We build confectionery machines to order for small chocolate works. Several of them cast hollow figures and want a floor-standing chocolate spinning machine, which turns filled, closed moulds until the chocolate has set as an even shell.

1. Twenty machines a year, each for a single customer. Middle price class.
2. Sixteen moulds at once, loaded by two people at two places.
3. Moulds are the customer's own: 24 to 48 mm thick, for example 275 x 135, 220 x 160 or 142 x 224 mm. Any two, with chocolate and whatever holds them, weigh up to 2.5 kg. Loading may be uneven.
4. 3.5 rpm about the main axis, adjustable down to 1.5, with a faster turn about a second axis crossing it.
5. Vibration of at least 1 g at the moulds, and first cooling by room air. Each can be switched off.
6. Moulds go in and out by hand without tools, with 50 N at most, and stay in at every attitude while shaken.
7. With everything turning: 1.7 x 1.4 m of floor (loose controls apart) and 1.75 m high. At most 200 kg. A 250 N pull at the highest mould fixing must not tip it.
8. 230 V single-phase socket, 16 A; 405 W of motors in all.
9. The main drive gives 40 N m and yields there if blocked.
10. Emergency stops at the controls and both loading places; no restart on release. Loaders can bring moulds round with their hands full. Any fans guarded to ISO 13857.
11. Wiped down daily. No lubricant may reach the moulds. Wearing parts of the second axis can be changed without opening the frame.
12. An M10 fixing point on each side for light accessories.

We weld, saw, turn, mill, fold and assemble. Suppliers nearby do castings, laser and water-jet cutting, grinding, gears, springs, plastics, printing, plating, anodising and powder coating.

---

**Sixteen moulds in 1.4 m**

The floor space decides the layout. My first idea is one rotor with eight arms and two moulds an arm. A 275 mm wide frame, 108 mm off its arm's axis, sweeps 191 mm sideways as it spins. With arms 45 degrees apart, it clears its neighbour only beyond 191 / tan 22.5° = 461 mm from the main axis. A 275 mm tall frame then ends at 736 mm, and the machine is almost 1.5 m wide. With four arms, the moulds can start at 335 mm. So I take two rotors of four arms, one at each end of a common shaft, which also gives each loader a rotor. The tallest frame sweeps a radius of 628 mm. The rotor planes are 1,120 mm apart and the axis is 940 mm above the floor.

The worst turning load is two full neighbouring arms on each rotor, with the others empty. A 275 mm frame has its middle 473 mm out, so the torque is 2.5 x 9.81 x 0.473 x 1.41 x 2 = 33 N m. The 40 N m asked for leaves only 7 for the friction of seals, gears and bearings.

**Two turns from one motor**

A motor on each arm would need slip rings and eight more machines to seal. Instead, a fixed bevel gear of 36 teeth on each side drives four pinions of 18 as the hub carries them round. The arms turn at 7 rpm when the rotors turn at 3.5, and no cable crosses a turning joint. The price is a ratio of exactly two: each mould repeats its path on every turn, so the evenness of the shells needs a trial.

A four-pole 180 W motor at 1,400 rpm drives a 100:1 worm reducer, then a 15 to 60 tooth chain: 1,400 / 400 = 3.5 rpm. An inverter slows it. The reducer's rated 29 N m would become about 110 at the shaft, so the large sprocket is held between friction linings that slip at 40. At that torque the chain pulls 40 / 0.091 = 440 N, and the reducer gives 10 N m. Five disc springs in series press the linings, so wear changes the force slowly. I estimate 33 N m left after 0.5 mm of wear, which is the worst load with nothing over for friction, so the nut must be reset well before then.

The main shaft is two C45 halves joined by a jaw coupling, because a welded head won't hold four bearings in line. Each half runs in two 6206 bearings in a steel sleeve, 76.2 mm across, that reaches out to the hub.

Each hub is two 6.35 mm aluminium star plates with four milled arm blocks and four rim segments between them. Aluminium keeps the overhung mass down. The spindles are 420 stainless. If one arm jams at 40 N m, the teeth push with 40 / 0.0306 = 1.3 kN. At the circlip groove beside the inner bearing, 103 mm away and 19 mm in diameter, that bends the spindle to about 200 MPa. An uneven load can add its 33 N m, which makes about 365, and annealed 420 yields at about 345. So the spindles must be ordered hardened and tempered, which the model doesn't say yet, and the groove's notch worked out.

**Shaking the moulds but not the floor**

A vibrator on the pedestal would shake the floor and the switchgear. I put the shaft, chain and gearmotor into one welded head on four rubber mounts, with a 1,200 N vibrator on its roof. Leaving the gearmotor in the pedestal would slacken and tighten the chain with every shake. About 110 kg is moved before moulds are loaded: 1,200 / 110 = 10.9 m/s², or 1.1 g at the middle; 20 kg of moulds bring it down to 0.94 g. The head also rocks, so I expect about 2.2 g at the hubs.

That rocking is the structural problem. The rotors hang 330 mm outside the head's 7.94 mm end plates, and their sideways frequency must stay away from the vibrator's 48 Hz. Upright posts beside each sleeve stiffen the ends; I estimate 71 Hz with them, to be measured on the first machine. The gearmotor hangs from a plate that flares to 224 mm, so that its weld ends under the floor's ribs.

**A latch that must hold upside down**

Screw clamps are sure but slow, and a loader has eight to work. I split the job. A holder is screwed to the mould on the bench, and its tang then snaps into a socket on the arm. The socket's walls take all tipping. A spring-loaded jaw with a 15 degree ramp draws the tang home and keeps it from coming out. The holder takes moulds 24 to 50 mm thick, of any width.

The spring presses with 23 N latched and 28 N open, so I expect about 35 N at the handle. Without friction a 30 degree ramp would hold only 23 / tan 30° = 40 N. A 1.25 kg mould upside down at 2.2 g pulls with 1.25 x 9.81 x 3.2 = 39 N. Friction adds to the hold, but I don't want to rely on it unproved. A stiffer spring would cost hand force. So the ramps on jaw and notch are at 15 degrees, which holds 23 / tan 15° = 86 N but draws the tang in over only 1.6 mm, about half the distance. The jaw's upper slope leans 30 degrees from upright; at 15 the tang's foot would land on top of the jaw.

**Pedestal, air and wiring**

The pedestal is a tapered box of 1.9 mm sheet on 38.1 mm square tube. Thick plate would only add mass. The side tubes run out under the rotors and put the feet 800 mm apart along the axis and 580 across. Two 200 mm fans draw air through a slotted base sheet and blow on the moulds. Their guards have 6.4 mm slots, about 27 mm before the blades, where ISO 13857 asks for 20.

At twenty a year nothing pays for a mould or press tool. Sheet and plate are laser cut, then folded, drilled or welded as needed; shafts are turned; blocks, jaws and holders are milled from 6061. Bearings, gears, reducer, chain, seals and switchgear are bought.

The switchgear has its own closed box behind the right wall, with glands for its cables, apart from the fans' air. The vibrator's cable hangs in a loop, because its end shakes. The door's wires loop too, so the door lifts off. Three emergency stops drop one contactor, and only Reset brings it back. Two foot stations jog the stopped rotors while both pedals are held. As the rotors share a shaft, one loader with a pedal of his own could turn moulds into the other's hands, so the pedals are wired in series; a loader alone can't jog.

**Putting it together**

Pedestal and head are welded and coated separately. The head gets its gearmotor, sleeves, limiter and chain on the bench, and is lowered onto its mounts with the motor passing through the deck. Each hub is built and greased on its front plate. The bevel gear is smaller than the hub's seal, so the hub slides over it whole and comes off the same way. Shims under the end cap set the gear mesh from outside.

**What the brief gets**

- Twenty a year: met by the processes chosen. Price: not costed; parts and hours have to be priced against the middle class.
- Sixteen moulds: met. Seven holders would leave nine of the sixteen clamps unused, so each clamp has its own.
- Two loading places and the mould sizes: met. 2.5 kg a pair: to be tested with the worst uneven load, which takes 33 of the drive's 40 N m before friction.
- Speed: met, 3.5 rpm, with 7 on the arms; 1.5 rpm by the inverter.
- Vibration: has its own switch; its strength at the moulds is to be tested; 0.94 to 1.1 g at the head's middle, more at the hubs. Under 1 g it needs a stronger vibrator, as this one's weights are at their widest. Cooling: switched fans are fitted, their effect is to be tested. The air isn't filtered and meets only closed moulds.
- Hand force: about 35 N, to be tested at 15 degrees, where the jaw may stick. Pushing a holder in takes 28 x tan 30° = 16 N before friction, which has to be measured. Holding while shaken: to be tested; without friction the ramp holds 86 N, about twice the pull of 39. With a 275 mm frame lying flat, the thumb screw must bear 39 x 137 / 12.5 = 430 N; the test must include this, and a frame on edge, which only the screw's grip keeps from turning out of the holder.
- Space: met without the fence, 1.50 x 1.26 m and 1.57 m high with the largest frames, of 1.7 x 1.4 m and 1.75 m allowed.
- Mass: met without the fence; the parts add up to about 158 kg, and sixteen full moulds add 20, which stays under 200.
- Tipping: met. At 158 kg it takes 158 x 9.81 x 0.29 / 1.27 = 354 N across, against 250 asked, and about 475 N along the axis with one rotor loaded.
- Supply: met, 180 + 165 + 2 x 30 = 405 W, behind a 6 A breaker on a 16 A plug.
- Drive: to be tested; the nut is set on each machine to slip at 40 N m, and this falls as the linings wear.
- Stops, restart, jogging and fan guards: met. Guarding the rotors: missed; they turn in the open. The slipping drive limits the push but doesn't remove the trap, so the machine needs a risk assessment, and a fence that leaves the door's controls outside and whose open gates allow only jogging, before it is delivered. Its height and mesh have to be worked out, and it may take more than the floor, the 1.75 m of height and the 22 kg left.
- Cleaning and lubricant: lip seals, with food-grade grease behind them; tightness to be tested. The chain's oil can drip into the fans' air; a tray under the chain has to be added and isn't in the model yet. The hubs' plates have sunk screws, but the heads at their centres and on the clamps stand out and take longer to wipe, so caps for them have to be tried.
- Service: met, the hubs come off from outside.
- M10 points: met, one on each side.

The model that follows doesn't have the fence. I won't release a machine without it, because people could be hurt. Can you allow the fence more floor, height or weight if it needs them?

design.py (build123d, millimetres) builds the pieces and their assembly, and ends with product, the parts list, where each made piece names the folder of its shop programs. Its other words: bodies: what moves as one, the first standing still; joins: how the copies of a body hold; joints: a tree, each at 0 in the pose drawn; stops: copies that meet at the end of a range; couples: gears, screws, belts and cables; springs: their two ends; cables: drawn only; order: each copy with the way it comes from, and how far; show: about six seconds of the product at work; yearly: how many are made in a year; spec: the ratings, loads, sizes and flows of such a product; drives: what moves each axis; tools: tool points with their payload. Part 1 of 4:

FILE: design.py
"""Chocolate spinning machine: two rotors of four geared arms on one shaft, in a vibrating head on a tapered pedestal."""

from functools import cache
from math import acos, asin, atan2, cos, degrees, hypot, pi, radians, sin, tan

from build123d import *


# Axes
AXIS_Z = 940                    # main axis above the floor
ARM_Y = 560                     # plane of the arms, from the middle of the machine
TILT = 22
ARM_SPINS = (-40, 40, 20, 0, 0, 0, 60, 0)

# Threads
PITCH = {4: 0.7, 5: 0.8, 6: 1.0, 8: 1.25, 10: 1.5, 12: 1.75, 16: 1.5, 22: 1.5, 40: 1.5}
TAP_DRILL = {4: 3.3, 5: 4.2, 6: 5.0, 8: 6.8, 10: 8.5, 12: 10.2, 16: 14.5}
CLEARANCE = {4: 4.5, 5: 5.5, 6: 6.6, 8: 9.0, 10: 11.0, 12: 14.0, 16: 16.5, 22: 22.5}
CLINCH = {4: (5.4, 7.9), 5: (6.4, 8.7)}    # self-clinching nuts: hole, body
STUD_D, STUD_L, FAN_STUD_L = 5, 12, 16    # self-clinching studs
SINK_D = 13.6                   # countersink for ISO 10642 M6
LEAD_IN = 0.5                   # chamfer on bores and shaft ends

# Pedestal
TOP_Z, TOP_W, DEPTH, LEAN = 775, 350, 460, 14.5
SKIRT_Z = 45
WALL_T, WALL_R, WALL_FLANGE = 1.9, 2.5, 30
DECK_T = 3.42
DECK_HOLE = (224, 280)          # the gearmotor hangs through it
WALL_TOP = TOP_Z - DECK_T
SLOPE = (WALL_TOP - SKIRT_Z) / cos(radians(LEAN))
WALL_END_GAP = 2                # flanges stop short of deck and skirt
SIDE_W = DEPTH - 2 * WALL_FLANGE
TUBE, TUBE_WALL = 38.1, 2       # base frame
TUBE_Y = DEPTH / 2 - WALL_T - TUBE / 2
SIDE_TUBE_L, SIDE_TUBE_X = 860, 290
CROSS_TUBE_L, TUBE_NOTCH = 2 * SIDE_TUBE_X - TUBE, TUBE + 1
FOOT_Y, FOOT_PAD = 400, (30, 50, 12.7)
VENT_D = 5
BASE_SHEET, BASE_SLOTS = (698, 452, 0.91), (2, 16, 250, 22)    # slots: columns, rows, length, pitch
AIR_SLOT = 8                    # too narrow for a finger
GUARD_SIZE, GUARD_H, GUARD_SHEET, GUARD_R = (236, 292), 22, 1.52, 2    # chain guard in the gap under the head
SIDE_BOSS_AT, SIDE_BOSS_D, SIDE_BOSS_H = (185, 722), 25, 20
SIDE_BOSS_THREAD = (11, 15.5)

# Doors and cabinet: u runs along the side wall, v up its slope
COLLAR_W, COLLAR_FRAME, DOOR_TOP, DOOR_SCREW_IN = 430, 28, 692, 16
LEFT_COLLAR = (485, 14)         # length, depth
RIGHT_COLLAR = (565, 46)
LID_T, LID_R, LID_RIM, LID_PLAY = 1.21, 1.5, 14, 0.8
CORNER_GAP = 0.3
LEFT_OPENING = (340, 400, 450)  # width, length, v of its middle
RIGHT_OPENING = (226, 450, 415)
GASKET_W, GASKET_T, GASKET_SHUT = 24, 3, 2      # under the right door: width, free and squeezed thickness
DOOR_SPACER = (10, 5.3, GASKET_SHUT)            # they sit in the gasket, and the door is screwed down on them
TRAY_W, TRAY_L, TRAY_H, TRAY_T, TRAY_R = 236, 460, 88, 1.21, 1.5    # the cabinet's closed back
TRAY_GLANDS, TRAY_GLAND_H = {"mains": -90, "earth": -45, "vibrator": 0, "front fan": 45, "rear fan": 90}, 24    # u in its lower wall
RAIL_V, RAIL_L, RAIL_SCREWS = -110, 220, 210    # from the middle of the tray
INVERTER_AT, INVERTER_SCREWS = (-55, 45), 132
CONTROLS = {"stop": (5, 210), "start": (-40, 210), "speed": (-90, 210), "emergency": (75, 210),
            "isolator": (-65, 155), "fans": (-10, 155), "vibration": (35, 155), "reset": (90, 155)}    # from the middle of the door
RIGHT_EARTH, LEFT_EARTH, WALL_EARTH = (-150, 60), (60, -150), (-130, 150)    # earth studs in the doors and the right wall
MAINS_GLAND, CORD_CLIP = (100, 165), (-170, 165)
PEDAL_GLAND_U, PEDAL_GLAND_H = 150, 20          # in the underside of the right collar
PEDAL_X, PEDAL_Y = 200, 720                     # a foot station lies at each loading place
CORD_D, CLIP_REACH = 8, 14

# Fans: they blow outward, on the moulds
FAN_X, FAN_Z, FAN_HOLE = 106, 450, 205
FAN_STUDS = (150, 250)
BAFFLE_W, BAFFLE_L, BAFFLE_H, BAFFLE_FLANGE, BAFFLE_T, BAFFLE_R = 220, 200, 88, 28, 1.52, 2
BAFFLE_SLOTS, BAFFLE_SLOT_L, BAFFLE_EARTH = (48, 62, 76, 90), 170, (0, 75)
GUARD_T, GUARD_RINGS, FAN_SCREWS = 1.6, range(97, 4, -8), 50    # slots of 6.4, 27 before the blades (ISO 13857 asks for 20)
GUARD_SPOKE, GUARD_RIM = 4, 105
FAN_D, FAN_HUB_D, FAN_BLADES, FAN_BLADE_AT, FAN_RING_D = 196, 58, 5, 38, 202

# Head
MOUNT_D, MOUNT_H, MOUNTS = 50, 30, (270, 380)
HEAD_Z, HEAD_H, HEAD_W = TOP_Z + MOUNT_H, 283, 347
HEAD_END_T, FLOOR_T, ROOF_T, COVER_T = 7.94, 4.76, 3.42, 1.9
RIB_H, RIB_T, FLOOR_RIB_X, ROOF_RIB_X = 35, 4.76, 112, 68
POST_X, POST_W, POST_END_W, POST_LAND, POST_T = 85, 45, 15, 80, 3.42    # upright ribs inside the head's ends, clear of the sleeves' tapped holes
HEAD_INSIDE, POST_L = DEPTH - 2 * HEAD_END_T, HEAD_H - FLOOR_T - ROOF_T
HEAD_TOP = HEAD_Z + HEAD_H
COVER_SCREWS, COVER_THREAD = 220, (8, 11)
CHAIN_SLOT = (170, 32)
FLOOR_GLAND, HEAD_EARTH, ROOF_GLAND = (-85, -128), (85, 90), (-128, -150)
VIBRATOR_D, VIBRATOR_CAP_D, VIBRATOR_L, VIBRATOR_AXIS, VIBRATOR_FOOT = 118, 100, 200, 60, 14
VIBRATOR_BOLTS = (106, 62)

# Chain drive, 06B to ISO 606
CHAIN_Y = -96                   # its plane; hanger and reducer are measured from there
CHAIN_P, ROLLER_D, SPROCKET_T, BIG_TEETH, SMALL_TEETH, CHAIN_CENTRES = 9.525, 6.35, 5.3, 60, 15, 200.5
BIG_R, SMALL_R = (CHAIN_P / 2 / sin(pi / teeth) for teeth in (BIG_TEETH, SMALL_TEETH))
OUTPUT_Z = AXIS_Z - CHAIN_CENTRES
WORM_RATIO, WORM_CENTRES, REDUCER_T, REDUCER_R, REDUCER_PCD, REDUCER_FLANGE = 100, 40, 73, 50, 75, 80
HANGER_Y, HANGER_W, HANGER_T, HANGER_BELOW, TENSION = 24, 120, 6.35, 52, 10
HANGER_TOP_W, HANGER_LAND, HANGER_FLARE, HANGER_R = 2 * FLOOR_RIB_X, 4, 45, 12    # its top reaches under both floor ribs
REDUCER_Y = HANGER_Y + HANGER_T + REDUCER_T / 2
MOTOR_PCD = 75                  # IEC 63 B14
MOTOR_RPM = 1400

# Torque limiter, measured from the plane of the chain
CLUTCH_FROM, CLUTCH_TO, CLUTCH_D, CLUTCH_BODY_D, CLUTCH_FLANGE_T, LINING_T = -28, 52, 80, 40, 9, 3
PRESSURE_T, CLUTCH_NUT_H = 4.5, 14
DISC_SPRINGS, DISC_SPRING_H = 5, 4.7    # in series, squeezed 2.5 in all: 2.7 kN for 40 N m, and still 33 N m when the linings have worn 0.5
BUSH_D, BUSH_L = 44, 10         # the big sprocket slips on it
LINING_OUT = SPROCKET_T / 2 + LINING_T
CLUTCH_THREAD_FROM, TAB_W, TAB_DEPTH, TAB_FROM = 29, 8, 3, 0

# Jaw coupling, size 24: it takes 0.9 degrees and 0.2 of offset, and the rear hub is set along its shaft to suit the head's length
COUPLING_D, COUPLING_HUB_L, COUPLING_GAP, SPIDER_T, COUPLING_JAWS = 55, 30, 18, 14, 3

# Sleeves and half shafts, measured from the middle of the machine
SLEEVE_D, SLEEVE_BORE, SLEEVE_FROM, SLEEVE_TO, NOSE_D, NOSE_FROM = 76.2, 57.15, 170, 531, 75, 500
SLEEVE_HOLE, STUB_PLAY = 72, 0.06    # the flange is bored, and sits against a shoulder
HEAD_HOLE, FLANGE_HOLE = 75, 11      # each sleeve slides 1.5 each way, to centre the coupling's hubs on each other
SLEEVE_FLANGE_D, SLEEVE_FLANGE_T, SLEEVE_PCD, SLEEVE_SCREWS, SLEEVE_WASHER = 150, 9, 122, 6, (24, 8.4, 2)
MAIN_BEARING = (30, 62, 16)     # 6206; all bearing seats are k6 and H7, and drawn at the nominal size
INNER_BEARING_AT, OUTER_BEARING_AT, BEARING_FLOAT = 174, 487, 2
GEAR_SCREW_AT, GEAR_SCREWS, GEAR_SPOT, GEAR_HUB_FROM = 514, 2, (12, 0.8), 506
SHAFT_BAR, SHAFT_RELIEF_D, SHAFT_END_D, SHAFT_PLAY = 34.925, 29, 25, 0.03
SHAFT_FROM, SHAFT_SHOULDER = COUPLING_GAP / 2, 563
MAIN_GROOVE, SLEEVE_GROOVE, GROOVE_25 = (28.6, 1.6), (65, 2.15), (23.9, 1.3)    # DIN 471 30 x 1.5, DIN 472 62 x 2, DIN 471 25 x 1.2
KEY, KEY_SEAT, KEYWAY_TO = (8, 7, 25), 4, 15.8  # DIN 6885 A
KEYS_AT = COUPLING_KEY_AT, CLUTCH_KEY_AT, HUB_KEY_AT = 24, 84, 580.5
SHAFT_THREAD = (22, 27)

# Hubs
HUB_D, HUB_GAP, STAR_T, ARM_W, ARM_TIP = 300, 62, 6.35, 70, 246
STAR_CORNER, STAR_FILLET = 2, 3
ARM_SCREWS_R, ARM_SCREWS_W, RIM_SCREW_R = (150, 234), 48, 132
HUB_THREAD = (12, 15)           # thread, drill
CENTRE_PCD, CENTRE_SCREWS, PILOT_D, HUB_SEAL = 102, 8, 75, (75, 90, 6)    # DIN 3760
CENTRE_D, CENTRE_T, CENTRE_BOSS_D, CENTRE_FROM = 120, 8, 44, 565
HUB_FRONT = ARM_Y + HUB_GAP / 2
CENTRE_TO = HUB_FRONT + STAR_T
END_WASHER, CAP_D, CAP_T, CAP_PCD, CAP_SCREWS = (42, 6), 74, 4.76, 54, 8
SHIMS = (24, 17, 1)             # between shaft and end cap; 0.1 more opens the backlash of the hub's four meshes by 0.065
SHAFT_TO = CENTRE_TO - SHIMS[2]
DOWEL_D, DOWEL_L, DOWEL_IN, DOWEL_R, DOWEL_SOCKET = 5, 10, 6.5, 168, (5.02, 4)    # tight in the blocks, a slip fit in the plates
REAM_STOCK, REAM_SHORT = 0.2, 0.6
PORT_AT = (62, 45)              # radius and angle of the plug through which the gears are seen and greased
RIM_T, RIM_BOSS_D, RIM_FILLET, RIM_PLAY = 8, 18, 8.5, 0.1

# Bevel gears
MODULE, GEAR_TEETH, PINION_TEETH, FACE_W, BACKLASH = 2, 36, 18, 12, 0.18    # the gear passes through the hub's seal
GEAR_BORE, PINION_BORE, PINION_HUB_D, PINION_BACK = 42, 14, 28, 56

# Arms, measured from the main axis
BLOCK_FROM, BLOCK_THROAT, BLOCK_RELIEF, BLOCK_RELIEF_FROM = 130, 37, 43, 150
ARM_BEARING, ARM_BEARING_AT = (20, 42, 12), 134    # 6004, which floats in the block
TIP_BEARING, TIP_BEARING_AT = (25, 47, 12), 225    # 6005, held both ways in the block and on the spindle
ARM_SEAL = (30, 47, 7)          # DIN 3760
BORE_GROOVE, SPINDLE_GROOVE = (49.5, 1.85), (19, 1.3)      # DIN 472 47 x 1.75, DIN 471 20 x 1.2
ARM_SEAT_TO, COLLAR_AT = ARM_BEARING_AT + ARM_BEARING[2], TIP_BEARING_AT + TIP_BEARING[2]
SPINDLE_FROM, SPINDLE_NECK_D, SPINDLE_WAIST_D, SEAT_LEAD, SPINDLE_END_D, SPINDLE_TO = 30, 19, 23, 6, 16, 288
PIN_D, PIN_L, PINS_AT = 5, 28, (49, 259)
BOSS_D, BOSS_FROM, BAR_AT, BOSS_SCREWS, BOSS_THREAD = 38, 248, 282, 27, (10, 13)
BAR_L, BAR_W, BAR_T, BAR_CORNER = 272, 60, 6.35, 3
BAR_TOP = BAR_AT + BAR_T
CENTRE_BLOCK, CLAMP_H, EDGE_BREAK = 48, 42, 2
CAP_BORE = (9.5, 6)

# Clamps, measured along the crossbar from the middle of the mould
MOULD_AT = 108
CLAMP_FROM, CLAMP_TO = -24, 28
POCKET, POCKET_R, POCKET_PLAY, MOUTH = (24.4, 44), 7, 0.2, 3    # the socket, and the chamfer on its mouth and on the tang's foot
CLAMP_SCREWS_AT, CLAMP_SCREWS_W, CLAMP_THREAD = 20, 40, (12, 15)
TANG_T, TANG_W, TANG_FOOT = POCKET[0] - 2 * POCKET_PLAY, POCKET[1] - 2 * POCKET_PLAY, 2.5
NOTCH_FROM, NOTCH_TO, NOTCH_DEPTH, RAMP = 8, 27, 8, 15
JAW_W, JAW_H, JAW_TAIL, JAW_FACE, JAW_BITE, JAW_LAND = 24, 25, -50, -14, 6, 0.7    # its nose draws the tang in from 1.6 short of home
JAW_SLOPE = 30                  # the upper slope, from upright: at 15 the tang's foot would land on top of the jaw
TUNNEL = (JAW_W + 0.6, JAW_H + 0.2)
TONGUE_AT, TONGUE_L, TONGUE_W, TONGUE_H, SLOT_PLAY = -31, 32, 12, 6.75, 0.6
HANDLE_SCREWS, JAW_THREAD = (-37, -22), (13, 16)
JAW_OPEN, JAW_IDLE = 7, 1.5     # travel from a latched holder: back, out of the socket, and on to the stop
HANDLE_FROM, HANDLE_KNEE, HANDLE_UP, HANDLE_ANGLE, HANDLE_W, HANDLE_T, HANDLE_R = -46, 56, 46, 80, 25, 4.76, 5
SPRING_D, SPRING_WIRE, SPRING_COILS, SPRING_FREE = 18, 1.4, 10, 81    # 23 N latched and 28 open; even without friction the ramp holds a pull of 86 N
SPRING_Z, SPRING_POCKET = 12, (18.5, 8)
SPRING_FROM = CENTRE_BLOCK / 2 - SPRING_POCKET[1]
SPRING_FITTED = MOULD_AT + JAW_TAIL + SPRING_POCKET[1] - SPRING_FROM

# Holders: each takes the edge of a trade frame mould of any width, 24 to 50 thick, such as 275 x 135 x 24 alone or as a pair
HOLDER_W, HOLDER_FLOOR, HOLDER_WALL_H, HOLDER_CORNER = 50, 5, 25, 2
HOLDER_X = (-40, -32, 24, 30)   # faces of the screw's wall and of the fixed wall
PAD_D, PAD_T, BALL_D, THUMB_L, THUMB_HEAD = 24, 6, 4.6, 35, (16, 5)

# Moulds: length, width, distance between the two figures, heights of the clips
MOULD_FOOT = CLAMP_H + HOLDER_FLOOR
TALL_MOULD = (220, 160, 66, (56, 161))
LOW_MOULD = (142, 224, 100, (60,))
MOULD_WALL, MOULD_RIM, MOULD_RIB, MOULD_BEAD, CLIP_L, CLIP_T = 3, 24, 4, (6, 12), 34, 0.8
FIGURE = ((20, 0), (25, 0.1), (24, 0.26), (16, 0.43), (14, 0.5), (20, 0.61), (17, 0.71), (11, 0.79), (12, 0.9), (7, 1))    # radius, share of the height
FIGURE_MARGINS, CHOCOLATE_T = (26, 12), 3
MOULD_ON = ("tall", "low", "low", "low", "tall", "low", None, "tall") + (None,) * 8    # two clamps an arm


def half_width(z):
    """Half the width of the pedestal at a height."""
    return TOP_W / 2 + (TOP_Z - z) * tan(radians(LEAN))


def corners(width, length):
    """The four points of a rectangular hole pattern."""
    return [(x * width / 2, y * length / 2) for x in (-1, 1) for y in (-1, 1)]


def polar(radius, angle):
    return radius * cos(radians(angle)), radius * sin(radians(angle))


def circle_of(diameter, count, start=0):
    return [polar(diameter / 2, start + 360 * k / count) for k in range(count)]


def profile(points):
    """A half section through the z axis, from (radius, z) points."""
    return Face(Wire.make_polygon([(r, 0, z) for r, z in points]))


def tapped_hole(size, thread, drill):
    """A blind tapped hole down from z = 0, with the drill's point."""
    core = TAP_DRILL[size] / 2
    return Solid.revolve(profile([(0, 0), (size / 2, 0), (size / 2, -thread), (core, -thread), (core, -drill), (0, -drill - core * tan(radians(31)))]), 360, Axis.Z)


def dowel_hole(diameter, depth):
    """A blind reamed hole down from z = 0, with the rest of its flat-bottomed pilot."""
    pilot, floor = (DOWEL_D - REAM_STOCK) / 2, -depth - REAM_SHORT
    return Solid.revolve(profile([(0, 0), (diameter / 2, 0), (diameter / 2, -depth), (pilot, -depth), (pilot, floor), (0, floor)]), 360, Axis.Z)


def bent_section(legs, thickness, radius):
    """The section of a bent strip in the XZ plane. legs: straight, angle, straight ...; it starts along +x with its underside on z = 0."""
    at, heading, under, over = Vector(0, 0, 0), 0, [], []

    def up(angle):
        return Vector(-sin(radians(angle)), 0, cos(radians(angle)))

    for k, step in enumerate(legs):
        if k % 2 == 0:
            to = at + up(heading - 90) * step
            under.append(Edge.make_line(at, to))
            over.append(Edge.make_line(at + up(heading) * thickness, to + up(heading) * thickness))
        else:
            reach = radius + thickness if step > 0 else -radius
            centre, turns = at + up(heading) * reach, (heading, heading + step / 2, heading + step)
            under.append(Edge.make_three_point_arc(*(centre - up(a) * reach for a in turns)))
            over.append(Edge.make_three_point_arc(*(centre - up(a) * (reach - thickness) for a in turns)))
            heading += step
            to = centre - up(heading) * reach
        at = to
    ends = [Edge.make_line((0, 0, 0), (0, 0, thickness)), Edge.make_line(at, at + up(heading) * thickness)]
    return Face(Wire(under + over + ends))


def hat_legs(width, height, flange, thickness, radius):
    """Half of a hat section, from its middle outward."""
    return [width / 2 - radius - thickness, 90, height - 2 * radius - thickness, -90, flange - radius]


def door_screws(length):
    return [(u * (COLLAR_W / 2 - DOOR_SCREW_IN), v * (length / 2 - 3 * DOOR_SCREW_IN)) for u in (-1, 1) for v in (-1, 0, 1)]


def lid_size(length):
    return COLLAR_W + 2 * (LID_PLAY + LID_T), length + 2 * (LID_PLAY + LID_T)


UP = (Align.CENTER, Align.CENTER, Align.MIN)
DOWN = (Align.CENTER, Align.CENTER, Align.MAX)
FAN_STUD_POINTS = [(FAN_X + x, FAN_Z + y) for x, y in corners(*FAN_STUDS)]
TRAY_NUTS = [(u * RAIL_SCREWS / 2, RAIL_V) for u in (-1, 1)] + [(INVERTER_AT[0], INVERTER_AT[1] + v * INVERTER_SCREWS / 2) for v in (-1, 1)]
TRAY_GLAND_POINTS = [(u, -1) for u in TRAY_GLANDS.values()] + [(INVERTER_AT[0], 1)]    # u, and the lower or upper wall
SLEEVE_SCREW_POINTS = circle_of(SLEEVE_PCD, SLEEVE_SCREWS)
REDUCER_SCREW_POINTS = circle_of(REDUCER_PCD, 4, 45)
CENTRE_SCREW_POINTS = circle_of(CENTRE_PCD, CENTRE_SCREWS)
BLOCK_SCREW_POINTS = [(x * ARM_SCREWS_W / 2, r) for r in ARM_SCREWS_R for x in (-1, 1)]
STAR_SCREW_POINTS = [polar(hypot(x, r), degrees(atan2(r, x)) + 90 * k) for k in range(4) for x, r in BLOCK_SCREW_POINTS] + circle_of(2 * RIM_SCREW_R, 4, 45)
BLOCK_DOWEL_POINTS = [(x * ARM_SCREWS_W / 2, DOWEL_R) for x in (-1, 1)]
FRONT_DOWEL_POINTS = [polar(hypot(x, r), degrees(atan2(r, x)) + 90 * k) for k in range(4) for x, r in BLOCK_DOWEL_POINTS]
REAR_DOWEL_POINTS = FRONT_DOWEL_POINTS[::4]
CAP_SCREW_POINTS = circle_of(CAP_PCD, CAP_SCREWS, 180 / CAP_SCREWS)
CLAMP_SCREW_POINTS = [(CLAMP_SCREWS_AT, y * CLAMP_SCREWS_W / 2) for y in (-1, 1)]
BOSS_SCREW_POINTS = [(0, y * BOSS_SCREWS / 2) for y in (-1, 1)]
BAFFLE_LEGS = hat_legs(BAFFLE_W, BAFFLE_H, BAFFLE_FLANGE, BAFFLE_T, BAFFLE_R)
GUARD_GAP = GUARD_SHEET + CORNER_GAP
GUARD_LEGS = [GUARD_SIZE[0] - GUARD_GAP - GUARD_R - GUARD_SHEET, 90, GUARD_SIZE[1] - GUARD_R - GUARD_SHEET]
BAFFLE_SLOT_POINTS = [(side * x, 0) for x in BAFFLE_SLOTS for side in (-1, 1)]
HANDLE_LEGS = [HANDLE_KNEE - HANDLE_FROM, HANDLE_ANGLE, HANDLE_UP]
TUBE_NOTCHES = [(x * SIDE_TUBE_X, SKIRT_Z + TUBE / 2) for x in (-1, 1)]
WALL_INSET = (WALL_R + WALL_T) / cos(radians(LEAN))
END_WALL_FACE = [(s * (half_width(z) - WALL_INSET), z) for s, z in ((-1, SKIRT_Z), (1, SKIRT_Z), (1, WALL_TOP), (-1, WALL_TOP))]


# ---------------------------------------------------------------- Pedestal

def base_tube(length, holes):
    """Square tube along x; holes: (x, diameter) in its bottom wall."""
    with BuildPart() as part:
        with BuildSketch(Plane.YZ):
            RectangleRounded(TUBE, TUBE, 2 * TUBE_WALL)
            RectangleRounded(TUBE - 2 * TUBE_WALL, TUBE - 2 * TUBE_WALL, TUBE_WALL, mode=Mode.SUBTRACT)
        extrude(amount=length / 2, both=True)
        for x, diameter in holes:
            with Locations((x, 0, 0)):
                Cylinder(diameter / 2, TUBE, align=DOWN, mode=Mode.SUBTRACT)
    return part.part


def make_cross_tube():
    return base_tube(CROSS_TUBE_L, [(0, VENT_D)])


def make_side_tube():
    return base_tube(SIDE_TUBE_L, [(x, CLEARANCE[12]) for x in (-FOOT_Y, FOOT_Y)])


def make_foot_pad():
    with BuildPart() as part:
        with BuildSketch():
            RectangleRounded(*FOOT_PAD[:2], 3)
        extrude(amount=FOOT_PAD[2])
        Hole(12 / 2)
    return part.part


def make_base_sheet():
    """Shuts the pedestal from below; the fans draw their air through its slots."""
    columns, rows, length, pitch = BASE_SLOTS
    with BuildPart() as part:
        with BuildSketch():
            RectangleRounded(*BASE_SHEET[:2], 5)
            with GridLocations(length + pitch, pitch, columns, rows):
                SlotOverall(length, AIR_SLOT, mode=Mode.SUBTRACT)
        extrude(amount=BASE_SHEET[2])
    return part.part


def make_end_wall():
    """Front and rear wall: y is the height, the flanges stand inward."""
    with BuildPart() as part:
        with BuildSketch():
            Polygon(*END_WALL_FACE, align=None)
            with Locations((FAN_X, FAN_Z)):
                Circle(FAN_HOLE / 2, mode=Mode.SUBTRACT)
            with Locations(*TUBE_NOTCHES):
                Rectangle(TUBE_NOTCH, TUBE_NOTCH, mode=Mode.SUBTRACT)
        extrude(amount=WALL_T)
        edge = Pos(END_WALL_FACE[1]) * Rot(0, 0, LEAN) * Pos(-1, WALL_END_GAP)
        section = edge * bent_section([1, 90, WALL_FLANGE - WALL_R - WALL_T], WALL_T, WALL_R)
        flange = extrude(section, SLOPE - 2 * WALL_END_GAP, dir=(*polar(1, 90 + LEAN), 0))
        mirror(flange, Plane.YZ)
        with Locations(*FAN_STUD_POINTS):
            Hole(STUD_D / 2)
    return part.part


def side_wall(opening, holes):
    """y runs up the slope, z = 0 is the inner face; holes: (place, diameter)."""
    with BuildPart() as part:
        with BuildSketch():
            Rectangle(SIDE_W, SLOPE, align=(Align.CENTER, Align.MIN))
            with Locations((0, opening[2])):
                RectangleRounded(*opening[:2], 4, mode=Mode.SUBTRACT)
        extrude(amount=WALL_T)
        for at, diameter in holes:
            with Locations(at):
                Hole(diameter / 2)
    return part.part


def make_left_wall():
    return side_wall(LEFT_OPENING, [(MAINS_GLAND, CLEARANCE[16]), (CORD_CLIP, CLINCH[5][0])])


def make_right_wall():
    return side_wall(RIGHT_OPENING, [(WALL_EARTH, STUD_D)])


def make_deck():
    with BuildPart() as part:
        with BuildSketch():
            RectangleRounded(2 * half_width(WALL_TOP), DEPTH, WALL_R + WALL_T)
            RectangleRounded(*DECK_HOLE, 15, mode=Mode.SUBTRACT)
            with Locations(*corners(*MOUNTS)):
                Circle(CLEARANCE[10] / 2, mode=Mode.SUBTRACT)
        extrude(amount=DECK_T)
    return part.part


def make_chain_guard():
    """Two of them fence the hole in the deck."""
    with BuildPart() as part:
        extrude(bent_section(GUARD_LEGS, GUARD_SHEET, GUARD_R), GUARD_H / 2, both=True)
    return part.part


def make_side_boss():
    """Tapped for a light accessory; the machine is lifted under its base."""
    with BuildPart() as part:
        Cylinder(SIDE_BOSS_D / 2, SIDE_BOSS_H, align=UP)
        chamfer(part.edges().sort_by(Axis.Z)[-1], 1.5)
        with Locations((0, 0, SIDE_BOSS_H)):
            add(tapped_hole(10, *SIDE_BOSS_THREAD), mode=Mode.SUBTRACT)
    return part.part


def pan(width, length, depth, thickness, radius):
    """A sheet with four flanges folded up, closed at the corners."""
    bend = radius + thickness
    with BuildPart() as part:
        Box(width - 2 * bend, length - 2 * bend, thickness, align=UP)
        for turn, across, along in ((0, width, length), (90, length, width), (180, width, length), (270, length, width)):
            side = Rot(0, 0, turn)
            extrude(side * Pos(across / 2 - bend - 1, 0) * bent_section([1, 90, 1], thickness, radius), along / 2 - bend, both=True)
            with Locations(side * Pos(across / 2 - thickness / 2, 0, bend)):
                Box(thickness, along - 2 * (thickness + CORNER_GAP), depth - bend, align=UP)
    return part.part


def collar(length, depth):
    """The frame that a door closes on."""
    with BuildPart() as part:
        add(pan(COLLAR_W, length, depth, WALL_T, WALL_R))
        with BuildSketch():
            RectangleRounded(COLLAR_W - 2 * COLLAR_FRAME, length - 2 * COLLAR_FRAME, 8)
        extrude(amount=WALL_T, mode=Mode.SUBTRACT)
        with Locations(*door_screws(length)):
            Hole(CLINCH[5][0] / 2)
    return part.part


def make_left_collar():
    return collar(*LEFT_COLLAR)


def make_right_collar():
    """Its corners and its seam on the wall are welded tight."""
    length, depth = RIGHT_COLLAR
    with BuildPart() as part:
        add(collar(length, depth))
        with Locations(*[Plane((u * PEDAL_GLAND_U, -length / 2, depth - PEDAL_GLAND_H), z_dir=(0, -1, 0)) for u in (-1, 1)]):
            Hole(CLEARANCE[16] / 2, 2 * WALL_T)
    return part.part


def make_door_gasket():
    """Drawn at its free thickness; the door squeezes it by a third."""
    width, length = COLLAR_W - 2 * (COLLAR_FRAME - GASKET_W), RIGHT_COLLAR[0] - 2 * (COLLAR_FRAME - GASKET_W)
    with BuildPart() as part:
        with BuildSketch():
            Rectangle(width, length)
            RectangleRounded(width - 2 * GASKET_W, length - 2 * GASKET_W, 8, mode=Mode.SUBTRACT)
        extrude(amount=GASKET_T)
        with Locations(*door_screws(RIGHT_COLLAR[0])):
            Hole(DOOR_SPACER[0] / 2)
    return part.part


def make_left_door():
    with BuildPart() as part:
        add(pan(*lid_size(LEFT_COLLAR[0]), LID_RIM, LID_T, LID_R))
        with Locations(*door_screws(LEFT_COLLAR[0])):
            Hole(CLEARANCE[6] / 2)
        with Locations((-LEFT_EARTH[0], LEFT_EARTH[1])):
            Hole(STUD_D / 2)
    return part.part


def make_right_door():
    """Seen from inside, so u runs the other way."""
    with BuildPart() as part:
        add(pan(*lid_size(RIGHT_COLLAR[0]), LID_RIM, LID_T, LID_R))
        with Locations(*door_screws(RIGHT_COLLAR[0])):
            Hole(CLEARANCE[6] / 2)
        with Locations(*[(-u, v) for u, v in CONTROLS.values()]):
            Hole(CLEARANCE[22] / 2)     # IEC 60947-5-1 mounting hole
        with Locations((-RIGHT_EARTH[0], RIGHT_EARTH[1])):
            Hole(STUD_D / 2)
    return part.part


def make_gear_tray():
    """A box behind the right wall, its corners and rim welded tight: it shuts the switchgear off from the fans' air, and cables leave it by glands."""
    with BuildPart() as part:
        add(pan(TRAY_W, TRAY_L, TRAY_H, TRAY_T, TRAY_R))
        with Locations(*TRAY_NUTS):
            Hole(CLINCH[4][0] / 2)
        with Locations(*[Plane((u, end * TRAY_L / 2, TRAY_T + TRAY_GLAND_H), z_dir=(0, end, 0)) for u, end in TRAY_GLAND_POINTS]):
            Hole(CLEARANCE[16] / 2, 2 * TRAY_T)
    return part.part


def make_fan_baffle():
    """Carries the fan and screens it from inside; the air comes in by its slots and open sides."""
    with BuildPart() as part:
        extrude(bent_section(BAFFLE_LEGS, BAFFLE_T, BAFFLE_R), BAFFLE_L / 2, both=True)
        mirror(about=Plane.YZ)
        with Locations(*corners(*FAN_STUDS[::-1])):
            Hole(CLEARANCE[6] / 2)
        with Locations(*circle_of(FAN_SCREWS, 2)):
            Hole(CLEARANCE[4] / 2)
        with Locations(BAFFLE_EARTH):
            Hole(STUD_D / 2)
        with BuildSketch():
            with Locations(*BAFFLE_SLOT_POINTS):
                SlotOverall(BAFFLE_SLOT_L, AIR_SLOT, rotation=90)
        extrude(amount=BAFFLE_T, mode=Mode.SUBTRACT)
    return part.part


# ---------------------------------------------------------------- Head

HEAD_END_AXIS = AXIS_Z - HEAD_Z - HEAD_H / 2
COVER_HOLES = [(x * HEAD_W / 2, y * COVER_SCREWS / 2, HEAD_END_T / 2) for x in (-1, 1) for y in (-1, 1)]


def make_head_end():
    with BuildPart() as part:
        Box(HEAD_W, HEAD_H, HEAD_END_T, align=UP)
        with Locations((0, HEAD_END_AXIS)):
            Hole(HEAD_HOLE / 2)
            with Locations(*SLEEVE_SCREW_POINTS):
                Hole(8 / 2)
        with Locations(*[Plane(at, z_dir=(at[0], 0, 0)) for at in COVER_HOLES]):
            add(tapped_hole(4, *COVER_THREAD), mode=Mode.SUBTRACT)
    return part.part


def make_head_floor():
    with BuildPart() as part:
        with BuildSketch():
            Rectangle(HEAD_W, HEAD_INSIDE)
            with Locations((0, CHAIN_Y)):
                RectangleRounded(*CHAIN_SLOT, 8, mode=Mode.SUBTRACT)
            with Locations(*corners(*MOUNTS)):
                Circle(CLEARANCE[10] / 2, mode=Mode.SUBTRACT)
        extrude(amount=FLOOR_T)
        with Locations(FLOOR_GLAND):
            Hole(16 / 2)
        with Locations(HEAD_EARTH):
            Hole(STUD_D / 2)
    return part.part


def make_head_roof():
    with BuildPart() as part:
        Box(HEAD_W, HEAD_INSIDE, ROOF_T, align=UP)
        with Locations(*corners(*VIBRATOR_BOLTS)):
            Hole(CLEARANCE[8] / 2)
        with Locations(ROOF_GLAND):
            Hole(CLEARANCE[16] / 2)
    return part.part


def make_head_rib():
    """Two on the floor and two under the roof keep these plates from swinging with the vibrator's 48 Hz."""
    with BuildPart() as part:
        Box(RIB_H, HEAD_INSIDE, RIB_T, align=UP)
    return part.part


def make_head_post():
    """One on each side of a sleeve, from floor to roof: they keep the end plates stiff, so that the overhung rotors don't swing with the vibrator."""
    with BuildPart() as part:
        with BuildSketch():
            Polygon((0, 0), (POST_W, 0), (POST_W, POST_LAND / 2), (POST_END_W, POST_L / 2), (0, POST_L / 2), align=None)
            mirror(about=Plane.XZ)
        extrude(amount=POST_T)
    return part.part


COVER_SCREW_POINTS = corners(DEPTH - HEAD_END_T, COVER_SCREWS)


def make_head_cover():
    with BuildPart() as part:
        with BuildSketch():
            RectangleRounded(DEPTH, HEAD_H, 2)
            with Locations(*COVER_SCREW_POINTS):
                Circle(CLEARANCE[4] / 2, mode=Mode.SUBTRACT)
        extrude(amount=COVER_T)
    return part.part


def make_hanger():
    """Carries the reducer; its slots tension the chain. It flares out to the floor's ribs, which take the gearmotor's sideways shake."""
    top = HEAD_Z - OUTPUT_Z
    flare_h = (HANGER_TOP_W - HANGER_W) / 2 * tan(radians(HANGER_FLARE))
    with BuildPart() as part:
        with BuildSketch() as sketch:
            with Locations((0, top)):
                Rectangle(HANGER_W, top + HANGER_BELOW, align=(Align.CENTER, Align.MAX))
                Rectangle(HANGER_TOP_W, HANGER_LAND, align=(Align.CENTER, Align.MAX))
            with Locations((0, top - HANGER_LAND)):
                Trapezoid(HANGER_TOP_W, flare_h, HANGER_FLARE, rotation=180, align=(Align.CENTER, Align.MIN))
            foot, waist = sketch.vertices().group_by(Axis.Y)[:2]
            fillet(foot + waist, HANGER_R)
            SlotCenterToCenter(TENSION, 28, rotation=90, mode=Mode.SUBTRACT)
            with Locations(*REDUCER_SCREW_POINTS):
                SlotCenterToCenter(TENSION, CLEARANCE[6], rotation=90, mode=Mode.SUBTRACT)
        extrude(amount=HANGER_T)
    return part.part


# ---------------------------------------------------------------- Main axis

def stepped(steps, chamfers=()):
    """The (radius, z) line of a shaft or bore from (diameter, from, to) steps; chamfers: (step, end 0 or 1, radial size), outward for a bore."""
    line = []
    for k, (diameter, *ends) in enumerate(steps):
        for end, z in enumerate(ends):
            size = next((c for step, at, c in chamfers if (step, at) == (k, end)), 0)
            points = [(diameter / 2 - size, z), (diameter / 2, z + abs(size) * (-1 if end else 1))] if size else [(diameter / 2, z)]
            line += points[::-1] if end else points
    return line


def solid_of(outside, bore=None):
    """The half section between an outside line and a bore line, or the axis."""
    return profile(outside + (bore[::-1] if bore else [(0, outside[-1][1]), (0, outside[0][1])]))


def ring(outside, inside, start, end):
    return profile([(inside / 2, start), (outside / 2, start), (outside / 2, end), (inside / 2, end)])


INNER_SEAT_TO = INNER_BEARING_AT + MAIN_BEARING[2]
OUTER_SEAT_TO = OUTER_BEARING_AT + MAIN_BEARING[2]
STUB_TO = DEPTH / 2 + SLEEVE_FLANGE_T
SLEEVE_OUTSIDE = stepped([(SLEEVE_HOLE - STUB_PLAY, SLEEVE_FROM, STUB_TO), (SLEEVE_D, STUB_TO, NOSE_FROM), (NOSE_D, NOSE_FROM, SLEEVE_TO)], [(0, 0, 1), (2, 1, 1)])
SLEEVE_INSIDE = stepped([(MAIN_BEARING[1], SLEEVE_FROM, INNER_SEAT_TO + BEARING_FLOAT), (SLEEVE_BORE, INNER_SEAT_TO + BEARING_FLOAT, OUTER_BEARING_AT),
                         (MAIN_BEARING[1], OUTER_BEARING_AT, SLEEVE_TO)], [(0, 0, -1), (2, 1, -LEAD_IN)])
GEAR_SCREW_PLACES = [Rot(0, 0, 360 * k / GEAR_SCREWS) * Pos(NOSE_D / 2 - GEAR_SPOT[1], 0, GEAR_SCREW_AT) * Rot(0, 90, 0) for k in range(GEAR_SCREWS)]


def make_sleeve():
    with BuildPart() as part:
        revolve(solid_of(SLEEVE_OUTSIDE, SLEEVE_INSIDE), Axis.Z)
        revolve(ring(SLEEVE_GROOVE[0], SLEEVE_BORE, OUTER_SEAT_TO, OUTER_SEAT_TO + SLEEVE_GROOVE[1]), Axis.Z, mode=Mode.SUBTRACT)
        with Locations(*[place * Pos(0, 0, GEAR_SPOT[1]) for place in GEAR_SCREW_PLACES]):
            CounterBoreHole(CLEARANCE[6] / 2, GEAR_SPOT[0] / 2, GEAR_SPOT[1], NOSE_D / 4)
    return part.part


def make_sleeve_flange():
    """Its seat, z = 0, is faced square to the sleeve after welding."""
    with BuildPart() as part:
        Cylinder(SLEEVE_FLANGE_D / 2, SLEEVE_FLANGE_T, align=UP)
        with Locations(Rot(180, 0, 0)):
            CounterSinkHole(SLEEVE_HOLE / 2, SLEEVE_HOLE / 2 + LEAD_IN, None, 90)
        with Locations(*SLEEVE_SCREW_POINTS):
            Hole(FLANGE_HOLE / 2)
    return part.part


SHAFT_STEP, CLUTCH_CLIP_AT = -CHAIN_Y - CLUTCH_FROM, -CHAIN_Y - CLUTCH_TO
SHAFT_OUTSIDE = stepped([(SHAFT_END_D - SHAFT_PLAY, SHAFT_FROM, SHAFT_STEP), (SHAFT_RELIEF_D, SHAFT_STEP, INNER_BEARING_AT - 8),
                         (MAIN_BEARING[0], INNER_BEARING_AT - 8, INNER_SEAT_TO), (SHAFT_BAR, INNER_SEAT_TO, OUTER_BEARING_AT),
                         (MAIN_BEARING[0], OUTER_BEARING_AT, OUTER_SEAT_TO + 8), (SHAFT_RELIEF_D, OUTER_SEAT_TO + 8, SHAFT_SHOULDER),
                         (SHAFT_END_D - SHAFT_PLAY, SHAFT_SHOULDER, SHAFT_TO)], [(0, 0, 1), (2, 0, LEAD_IN), (4, 1, LEAD_IN), (6, 1, 1)])
SHAFT_GROOVES = ((CLUTCH_CLIP_AT - GROOVE_25[1], GROOVE_25), (INNER_BEARING_AT - MAIN_GROOVE[1], MAIN_GROOVE), (OUTER_SEAT_TO, MAIN_GROOVE))
KEY_FLOOR = SHAFT_END_D / 2 - KEY_SEAT


def make_half_shaft():
    """Both are made alike; only the front one carries the torque limiter."""
    with BuildPart() as part:
        revolve(solid_of(SHAFT_OUTSIDE), Axis.Z)
        for at, (floor, width) in SHAFT_GROOVES:
            revolve(ring(SHAFT_BAR, floor, at, at + width), Axis.Z, mode=Mode.SUBTRACT)
        with BuildSketch(Plane.YZ.offset(KEY_FLOOR)):
            with Locations(*[(0, at) for at in KEYS_AT]):
                SlotOverall(KEY[2], KEY[0], rotation=90)
        extrude(amount=KEY[1], mode=Mode.SUBTRACT)
        with Locations((0, 0, SHAFT_TO)):
            add(tapped_hole(10, *SHAFT_THREAD), mode=Mode.SUBTRACT)
    return part.part


CLUTCH_OUTSIDE = stepped([(CLUTCH_BODY_D, CLUTCH_FROM, -LINING_OUT - CLUTCH_FLANGE_T), (CLUTCH_D, -LINING_OUT - CLUTCH_FLANGE_T, -LINING_OUT),
                          (CLUTCH_BODY_D, -LINING_OUT, CLUTCH_TO)], [(0, 0, 1), (1, 0, LEAD_IN), (1, 1, LEAD_IN), (2, 1, 1.2)])
CLUTCH_INSIDE = stepped([(SHAFT_END_D, CLUTCH_FROM, CLUTCH_TO)], [(0, 0, -LEAD_IN), (0, 1, -LEAD_IN)])
TAB_SLOT_W, TAB_SLOT_L, TAB_FLOOR = TAB_W + 0.6, CLUTCH_TO + TAB_W, CLUTCH_BODY_D / 2 - TAB_DEPTH


def make_clutch_hub():
    """The body of the torque limiter."""
    with BuildPart() as part:
        revolve(solid_of(CLUTCH_OUTSIDE, CLUTCH_INSIDE), Axis.Z)
        Box(KEYWAY_TO, KEY[0], 2 * CLUTCH_TO, align=(Align.MIN, Align.CENTER, Align.CENTER), mode=Mode.SUBTRACT)
        with BuildSketch(Plane.YZ.offset(-TAB_FLOOR)):
            with Locations((0, TAB_FROM + TAB_SLOT_L / 2)):
                SlotOverall(TAB_SLOT_L, TAB_SLOT_W, rotation=90)
        extrude(amount=-TAB_DEPTH, mode=Mode.SUBTRACT)
    return part.part


def make_pressure_plate():
    with BuildPart() as part:
        with BuildSketch():
            Circle(CLUTCH_D / 2)
            Circle(CLUTCH_BODY_D / 2 + 0.3, mode=Mode.SUBTRACT)
            with Locations((-TAB_FLOOR - 0.3, 0)):
                Rectangle(2 * TAB_DEPTH, TAB_W, align=(Align.MAX, Align.CENTER))
        extrude(amount=PRESSURE_T)
    return part.part


CENTRE_OUTSIDE = stepped([(CENTRE_BOSS_D, CENTRE_FROM, HUB_FRONT - CENTRE_T), (CENTRE_D, HUB_FRONT - CENTRE_T, HUB_FRONT),
                          (PILOT_D - 0.06, HUB_FRONT, CENTRE_TO)], [(0, 0, 1), (1, 0, LEAD_IN), (1, 1, LEAD_IN), (2, 1, 1)])
CENTRE_INSIDE = stepped([(SHAFT_END_D, CENTRE_FROM, CENTRE_TO)], [(0, 0, -LEAD_IN), (0, 1, -LEAD_IN)])


def make_centre_flange():
    with BuildPart() as part:
        revolve(solid_of(CENTRE_OUTSIDE, CENTRE_INSIDE), Axis.Z)
        with Locations((0, 0, CENTRE_FROM)):
            Box(KEYWAY_TO, KEY[0], CENTRE_TO - CENTRE_FROM, align=(Align.MIN, Align.CENTER, Align.MIN), mode=Mode.SUBTRACT)
        with Locations(*[(x, y, HUB_FRONT) for x, y in CENTRE_SCREW_POINTS]):
            Hole(8 / 2, CENTRE_T)
        with Locations(*[(x, y, CENTRE_TO) for x, y in CAP_SCREW_POINTS]):
            Hole(5 / 2, STAR_T + CENTRE_T)
    return part.part


def make_end_cap():
    """Holds the hub to the shaft's end; the shims under it set the bevel meshes, and are changed from outside."""
    with BuildPart() as part:
        Cylinder(CAP_D / 2, CAP_T, align=UP)
        Hole(CLEARANCE[10] / 2)
        with Locations(*CAP_SCREW_POINTS):
            Hole(CLEARANCE[5] / 2)
    return part.part


WASHER_OUTSIDE = stepped([(END_WASHER[0], 0, END_WASHER[1])], [(0, 1, 1.5)])


def make_end_washer():
    with BuildPart() as part:
        revolve(solid_of(WASHER_OUTSIDE), Axis.Z)
        Hole(CLEARANCE[10] / 2)
    return part.part


def star_plate(bore, holes, diameter, dowels):
    """A face of the hub; the countersinks are on top, the blind dowel holes underneath."""
    with BuildPart() as part:
        with BuildSketch() as sketch:
            Circle(HUB_D / 2)
            RectangleRounded(2 * ARM_TIP, ARM_W, STAR_CORNER)
            RectangleRounded(ARM_W, 2 * ARM_TIP, STAR_CORNER)
            fillet([v for v in sketch.vertices() if abs(hypot(v.X, v.Y) - HUB_D / 2) < 0.01 and abs(min(abs(v.X), abs(v.Y)) - ARM_W / 2) < 0.01], STAR_FILLET)
        extrude(amount=STAR_T)
        with Locations((0, 0, STAR_T)):
            CounterSinkHole(bore / 2, bore / 2 + LEAD_IN, None, 90)
            with Locations(*STAR_SCREW_POINTS):
                CounterSinkHole(CLEARANCE[6] / 2, SINK_D / 2, None, 90)
        with Locations(*holes):
            Hole(diameter / 2)
        with Locations(*[Pos(x, y) * Rot(180, 0, 0) for x, y in dowels]):
            add(dowel_hole(*DOWEL_SOCKET), mode=Mode.SUBTRACT)
    return part.part


def make_front_plate():
    return star_plate(PILOT_D, CENTRE_SCREW_POINTS, CLEARANCE[8], FRONT_DOWEL_POINTS)


def make_rear_plate():
    return star_plate(HUB_SEAL[1], [polar(*PORT_AT)], 16, REAR_DOWEL_POINTS)


def make_rim_segment():
    """Closes the hub between two arm blocks; it lies about the y axis."""
    with BuildPart() as part:
        with BuildSketch() as sketch:
            Circle(HUB_D / 2)
            Circle(HUB_D / 2 - RIM_T, mode=Mode.SUBTRACT)
            with Locations(Rot(0, 0, 45) * Pos(ARM_W / 2 + RIM_PLAY, ARM_W / 2 + RIM_PLAY)):
                Rectangle(HUB_D, HUB_D, align=Align.MIN, mode=Mode.INTERSECT)
            with Locations((0, RIM_SCREW_R)):
                Circle(RIM_BOSS_D / 2)
                Rectangle(RIM_BOSS_D, HUB_D / 2 - RIM_SCREW_R - RIM_T / 2, align=(Align.CENTER, Align.MIN))
            fillet([v for v in sketch.vertices() if abs(abs(v.X) - RIM_BOSS_D / 2) < 0.01 and v.Y > RIM_SCREW_R + 1], RIM_FILLET)
        extrude(amount=HUB_GAP)
        with Locations((0, RIM_SCREW_R, HUB_GAP), Pos(0, RIM_SCREW_R, 0) * Rot(180, 0, 0)):
            add(tapped_hole(6, *HUB_THREAD), mode=Mode.SUBTRACT)
    return part.part


# ---------------------------------------------------------------- Arms

BLOCK_SEAT_FROM = ARM_BEARING_AT - BEARING_FLOAT
BLOCK_INSIDE = stepped([(BLOCK_THROAT, BLOCK_FROM, BLOCK_SEAT_FROM), (ARM_BEARING[1], BLOCK_SEAT_FROM, BLOCK_RELIEF_FROM), (BLOCK_RELIEF, BLOCK_RELIEF_FROM, TIP_BEARING_AT),
                        (TIP_BEARING[1], TIP_BEARING_AT, ARM_TIP)], [(3, 1, -LEAD_IN)])


def make_arm_block():
    with BuildPart() as part:
        with Locations((0, 0, BLOCK_FROM)):
            Box(ARM_W, HUB_GAP, ARM_TIP - BLOCK_FROM, align=UP)
        revolve(solid_of(BLOCK_INSIDE), Axis.Z, mode=Mode.SUBTRACT)
        revolve(ring(BORE_GROOVE[0], BLOCK_THROAT, COLLAR_AT, COLLAR_AT + BORE_GROOVE[1]), Axis.Z, mode=Mode.SUBTRACT)
        with Locations(*[Plane((x, y * HUB_GAP / 2, r), z_dir=(0, y, 0)) for x, r in BLOCK_SCREW_POINTS for y in (-1, 1)]):
            add(tapped_hole(6, *HUB_THREAD), mode=Mode.SUBTRACT)
        with Locations(*[Plane((x, y * HUB_GAP / 2, r), z_dir=(0, y, 0)) for x, r in BLOCK_DOWEL_POINTS for y in (-1, 1)]):
            add(dowel_hole(DOWEL_D, DOWEL_IN), mode=Mode.SUBTRACT)
    return part.part


SPINDLE_OUTSIDE = stepped([(PINION_BORE - SHAFT_PLAY, SPINDLE_FROM, PINION_BACK), (SPINDLE_NECK_D, PINION_BACK, ARM_BEARING_AT - SEAT_LEAD),
                           (ARM_BEARING[0], ARM_BEARING_AT - SEAT_LEAD, ARM_SEAT_TO), (SPINDLE_WAIST_D, ARM_SEAT_TO, TIP_BEARING_AT - SEAT_LEAD),
                           (TIP_BEARING[0], TIP_BEARING_AT - SEAT_LEAD, COLLAR_AT), (ARM_SEAL[0], COLLAR_AT, BOSS_FROM),
                           (SPINDLE_END_D - SHAFT_PLAY, BOSS_FROM, SPINDLE_TO)], [(0, 0, 1), (2, 0, LEAD_IN), (4, 0, LEAD_IN), (5, 1, 1), (6, 1, 1)])
SPINDLE_GROOVES = ((ARM_BEARING_AT - SPINDLE_GROOVE[1], SPINDLE_GROOVE), (TIP_BEARING_AT - GROOVE_25[1], GROOVE_25))


def make_spindle():
    """Each bearing has a short seat and a shoulder of its own; the larger one slides freely up to its seat."""
    with BuildPart() as part:
        revolve(solid_of(SPINDLE_OUTSIDE), Axis.Z)
        for at, (floor, width) in SPINDLE_GROOVES:
            revolve(ring(ARM_SEAL[0], floor, at, at + width), Axis.Z, mode=Mode.SUBTRACT)
        with Locations(*[Pos(0, 0, at) * Rot(0, 90, 0) for at in PINS_AT]):
            Hole(PIN_D / 2)
    return part.part


BOSS_OUTSIDE = stepped([(BOSS_D, BOSS_FROM, BAR_AT)], [(0, 0, 1), (0, 1, LEAD_IN)])
BOSS_INSIDE = stepped([(SPINDLE_END_D, BOSS_FROM, BAR_AT)], [(0, 0, -LEAD_IN)])


def make_boss():
    with BuildPart() as part:
        revolve(solid_of(BOSS_OUTSIDE, BOSS_INSIDE), Axis.Z)
        with Locations(Pos(0, 0, PINS_AT[1]) * Rot(0, 90, 0)):
            Hole(PIN_D / 2)
        with Locations(*[(x, y, BAR_AT) for x, y in BOSS_SCREW_POINTS]):
            add(tapped_hole(5, *BOSS_THREAD), mode=Mode.SUBTRACT)
    return part.part

SLOT_AT = MOULD_AT + TONGUE_AT + (JAW_IDLE - JAW_OPEN) / 2
BAR_HOLES = BOSS_SCREW_POINTS + [(s * (MOULD_AT + x), y) for s in (-1, 1) for x, y in CLAMP_SCREW_POINTS]


def make_crossbar():
    with BuildPart() as part:
        with BuildSketch():
            RectangleRounded(BAR_L, BAR_W, BAR_CORNER)
            Circle(SPINDLE_END_D / 2 + 0.3, mode=Mode.SUBTRACT)
            with Locations((-SLOT_AT, 0), (SLOT_AT, 0)):
                SlotOverall(TONGUE_L + JAW_OPEN + JAW_IDLE, TONGUE_W + SLOT_PLAY, mode=Mode.SUBTRACT)
        extrude(amount=BAR_T)
        with Locations(*BAR_HOLES):
            Hole(CLEARANCE[5] / 2)
    return part.part


def make_centre_block():
    """Seats the two clamp springs."""
    with BuildPart() as part:
        with BuildSketch():
            RectangleRounded(CENTRE_BLOCK, CENTRE_BLOCK, EDGE_BREAK)
        extrude(amount=CLAMP_H)
        with Locations(*[(x, y, CLAMP_H) for x, y in BOSS_SCREW_POINTS]):
            CounterBoreHole(CLEARANCE[5] / 2, CAP_BORE[0] / 2, CAP_BORE[1])
        with Locations(*[Plane((x * CENTRE_BLOCK / 2, 0, SPRING_Z), z_dir=(x, 0, 0)) for x in (-1, 1)]):
            Cylinder(SPRING_POCKET[0] / 2, SPRING_POCKET[1], align=DOWN, mode=Mode.SUBTRACT)
    return part.part


def make_clamp_body():
    """A socket for the holder's tang. Its walls take all tipping, so that the jaw, which comes in by the tunnel, needs only a light spring."""
    with BuildPart() as part:
        with BuildSketch():
            with Locations((CLAMP_FROM, 0)):
                RectangleRounded(CLAMP_TO - CLAMP_FROM, BAR_W, BAR_CORNER, align=(Align.MIN, Align.CENTER))
            RectangleRounded(*POCKET, POCKET_R, mode=Mode.SUBTRACT)
        extrude(amount=CLAMP_H)
        chamfer(part.faces().sort_by(Axis.Z)[-1].inner_wires()[0].edges(), MOUTH)
        Box(-CLAMP_FROM, *TUNNEL, align=(Align.MAX, Align.CENTER, Align.MIN), mode=Mode.SUBTRACT)
        with Locations(*[Pos(x, y, 0) * Rot(180, 0, 0) for x, y in CLAMP_SCREW_POINTS]):
            add(tapped_hole(5, *CLAMP_THREAD), mode=Mode.SUBTRACT)
    return part.part


def ramp_height(x):
    """The height of the ramp on which the jaw's nose meets the tang."""
    return NOTCH_FROM + (x + TANG_T / 2) * tan(radians(RAMP))


NOTCH_FLOOR, JAW_TIP = NOTCH_DEPTH - TANG_T / 2, JAW_BITE - TANG_T / 2
JAW_LAND_TO = ramp_height(JAW_TIP) + JAW_LAND
JAW_CROWN = JAW_TIP - (JAW_H - JAW_LAND_TO) * tan(radians(JAW_SLOPE))
HOLDER_TOP, THUMB_Z = MOULD_FOOT + HOLDER_WALL_H, MOULD_FOOT + HOLDER_WALL_H / 2


def make_mould_holder():
    """Screwed to the mould on the bench, then pushed into a clamp, either way round, until the jaw snaps into its notch."""
    with BuildPart() as part:
        with BuildSketch(Plane.XY.offset(TANG_FOOT)):
            RectangleRounded(TANG_T, TANG_W, POCKET_R)
        extrude(amount=CLAMP_H - TANG_FOOT)
        chamfer(part.faces().sort_by(Axis.Z)[0].edges(), MOUTH)
        with BuildSketch(Plane.XZ):
            Polygon((-TANG_T / 2, NOTCH_FROM), (NOTCH_FLOOR, ramp_height(NOTCH_FLOOR)), (NOTCH_FLOOR, NOTCH_TO), (-TANG_T / 2, NOTCH_TO), align=None)
            mirror(about=Plane.YZ)
        extrude(amount=TANG_W, both=True, mode=Mode.SUBTRACT)
        with BuildSketch(Plane.XY.offset(CLAMP_H)):
            with Locations((HOLDER_X[0], 0)):
                RectangleRounded(HOLDER_X[3] - HOLDER_X[0], HOLDER_W, HOLDER_CORNER, align=(Align.MIN, Align.CENTER))
        extrude(amount=HOLDER_TOP - CLAMP_H)
        with Locations((HOLDER_X[1], 0, MOULD_FOOT)):
            Box(HOLDER_X[2] - HOLDER_X[1], HOLDER_W, HOLDER_WALL_H, align=(Align.MIN, Align.CENTER, Align.MIN), mode=Mode.SUBTRACT)
        with Locations(Plane((HOLDER_X[0], 0, THUMB_Z), z_dir=(-1, 0, 0))):
            Hole(6 / 2, HOLDER_X[1] - HOLDER_X[0])
    return part.part


def make_sliding_jaw():
    """A latch: the tang's foot pushes it back by its upper slope, and its lower slope draws the tang home."""
    with BuildPart() as part:
        with BuildSketch(Plane.XZ):
            Polygon((JAW_TAIL, 0), (JAW_FACE, 0), (JAW_FACE, ramp_height(JAW_FACE)), (JAW_TIP, ramp_height(JAW_TIP)), (JAW_TIP, JAW_LAND_TO),
                    (JAW_CROWN, JAW_H), (JAW_TAIL, JAW_H), align=None)
        extrude(amount=JAW_W / 2, both=True)
        with BuildSketch():
            with Locations((TONGUE_AT, 0)):
                SlotOverall(TONGUE_L, TONGUE_W)
        extrude(amount=-TONGUE_H)
        with Locations(*[Pos(x, 0, -TONGUE_H) * Rot(180, 0, 0) for x in HANDLE_SCREWS]):
            add(tapped_hole(5, *JAW_THREAD), mode=Mode.SUBTRACT)
        with Locations(Plane((JAW_TAIL, 0, SPRING_Z), z_dir=(-1, 0, 0))):
            Cylinder(SPRING_POCKET[0] / 2, SPRING_POCKET[1], align=DOWN, mode=Mode.SUBTRACT)
    return part.part


def make_handle():
    """Squeezed toward the clamp body with about 35 N, it frees the holder; it also keeps the jaw down on the crossbar."""
    with BuildPart() as part:
        extrude(bent_section(HANDLE_LEGS, HANDLE_T, HANDLE_R), HANDLE_W / 2, both=True)
        across = [e for e in part.edges() if abs(e.length - HANDLE_T) < 0.01]
        fillet([e for e in across if e.center().X < 1 or e.center().Z > HANDLE_UP], BAR_CORNER)
        with Locations(*[(x - HANDLE_FROM, 0) for x in HANDLE_SCREWS]):
            Hole(CLEARANCE[5] / 2)
    return part.part


def coil(length):
    with BuildPart() as part:
        revolve(ring(SPRING_D, SPRING_D - 2 * SPRING_WIRE, 0, length), Axis.Z)
    return part.part


def make_clamp_spring():
    return coil(SPRING_FITTED)


# ---------------------------------------------------------------- Bought: fasteners, bearings, seals

SOCKET = {4: 3, 5: 4, 6: 5, 8: 6}
HEXAGON = {5: (8, 3.5, 4.7), 8: (13, 5.3, 6.8), 10: (16, 6.4, 8.4), 12: (18, 7.5, 10.8), 16: (24, 10, 8)}    # across flats, head, nut


def socket_screw(size, length, head, key, socket):
    """head: the (radius, z) line from the shank to the top."""
    top = head[-1][1]
    with BuildPart() as part:
        revolve(solid_of([(size / 2 - 0.5, -length), (size / 2, 0.5 - length), *head]), Axis.Z)
        with BuildSketch(Plane.XY.offset(top)):
            RegularPolygon(key / 2, 6, major_radius=False)
        extrude(amount=-socket, mode=Mode.SUBTRACT)
    return part.part


@cache
def cap_screw(size, length):
    r = {4: 7, 5: 8.5, 6: 10, 8: 13}[size] / 2
    return socket_screw(size, length, [(size / 2, 0), (r, 0), (r, 0.9 * size), (0.9 * r, size)], SOCKET[size], 0.55 * size)


@cache
def button_screw(size, length):
    r, h = {4: 7.6, 5: 9.5, 6: 10.5, 8: 14}[size] / 2, 0.55 * size
    return socket_screw(size, length, [(size / 2, 0), (r, 0), (r, 0.15 * h), (0.9 * r, 0.4 * h), (0.45 * r, h)], 0.6 * size, 0.6 * h)


def set_screw(size, length):
    return socket_screw(size, length, [(size / 2, 0)], size / 2, 0.6 * size)
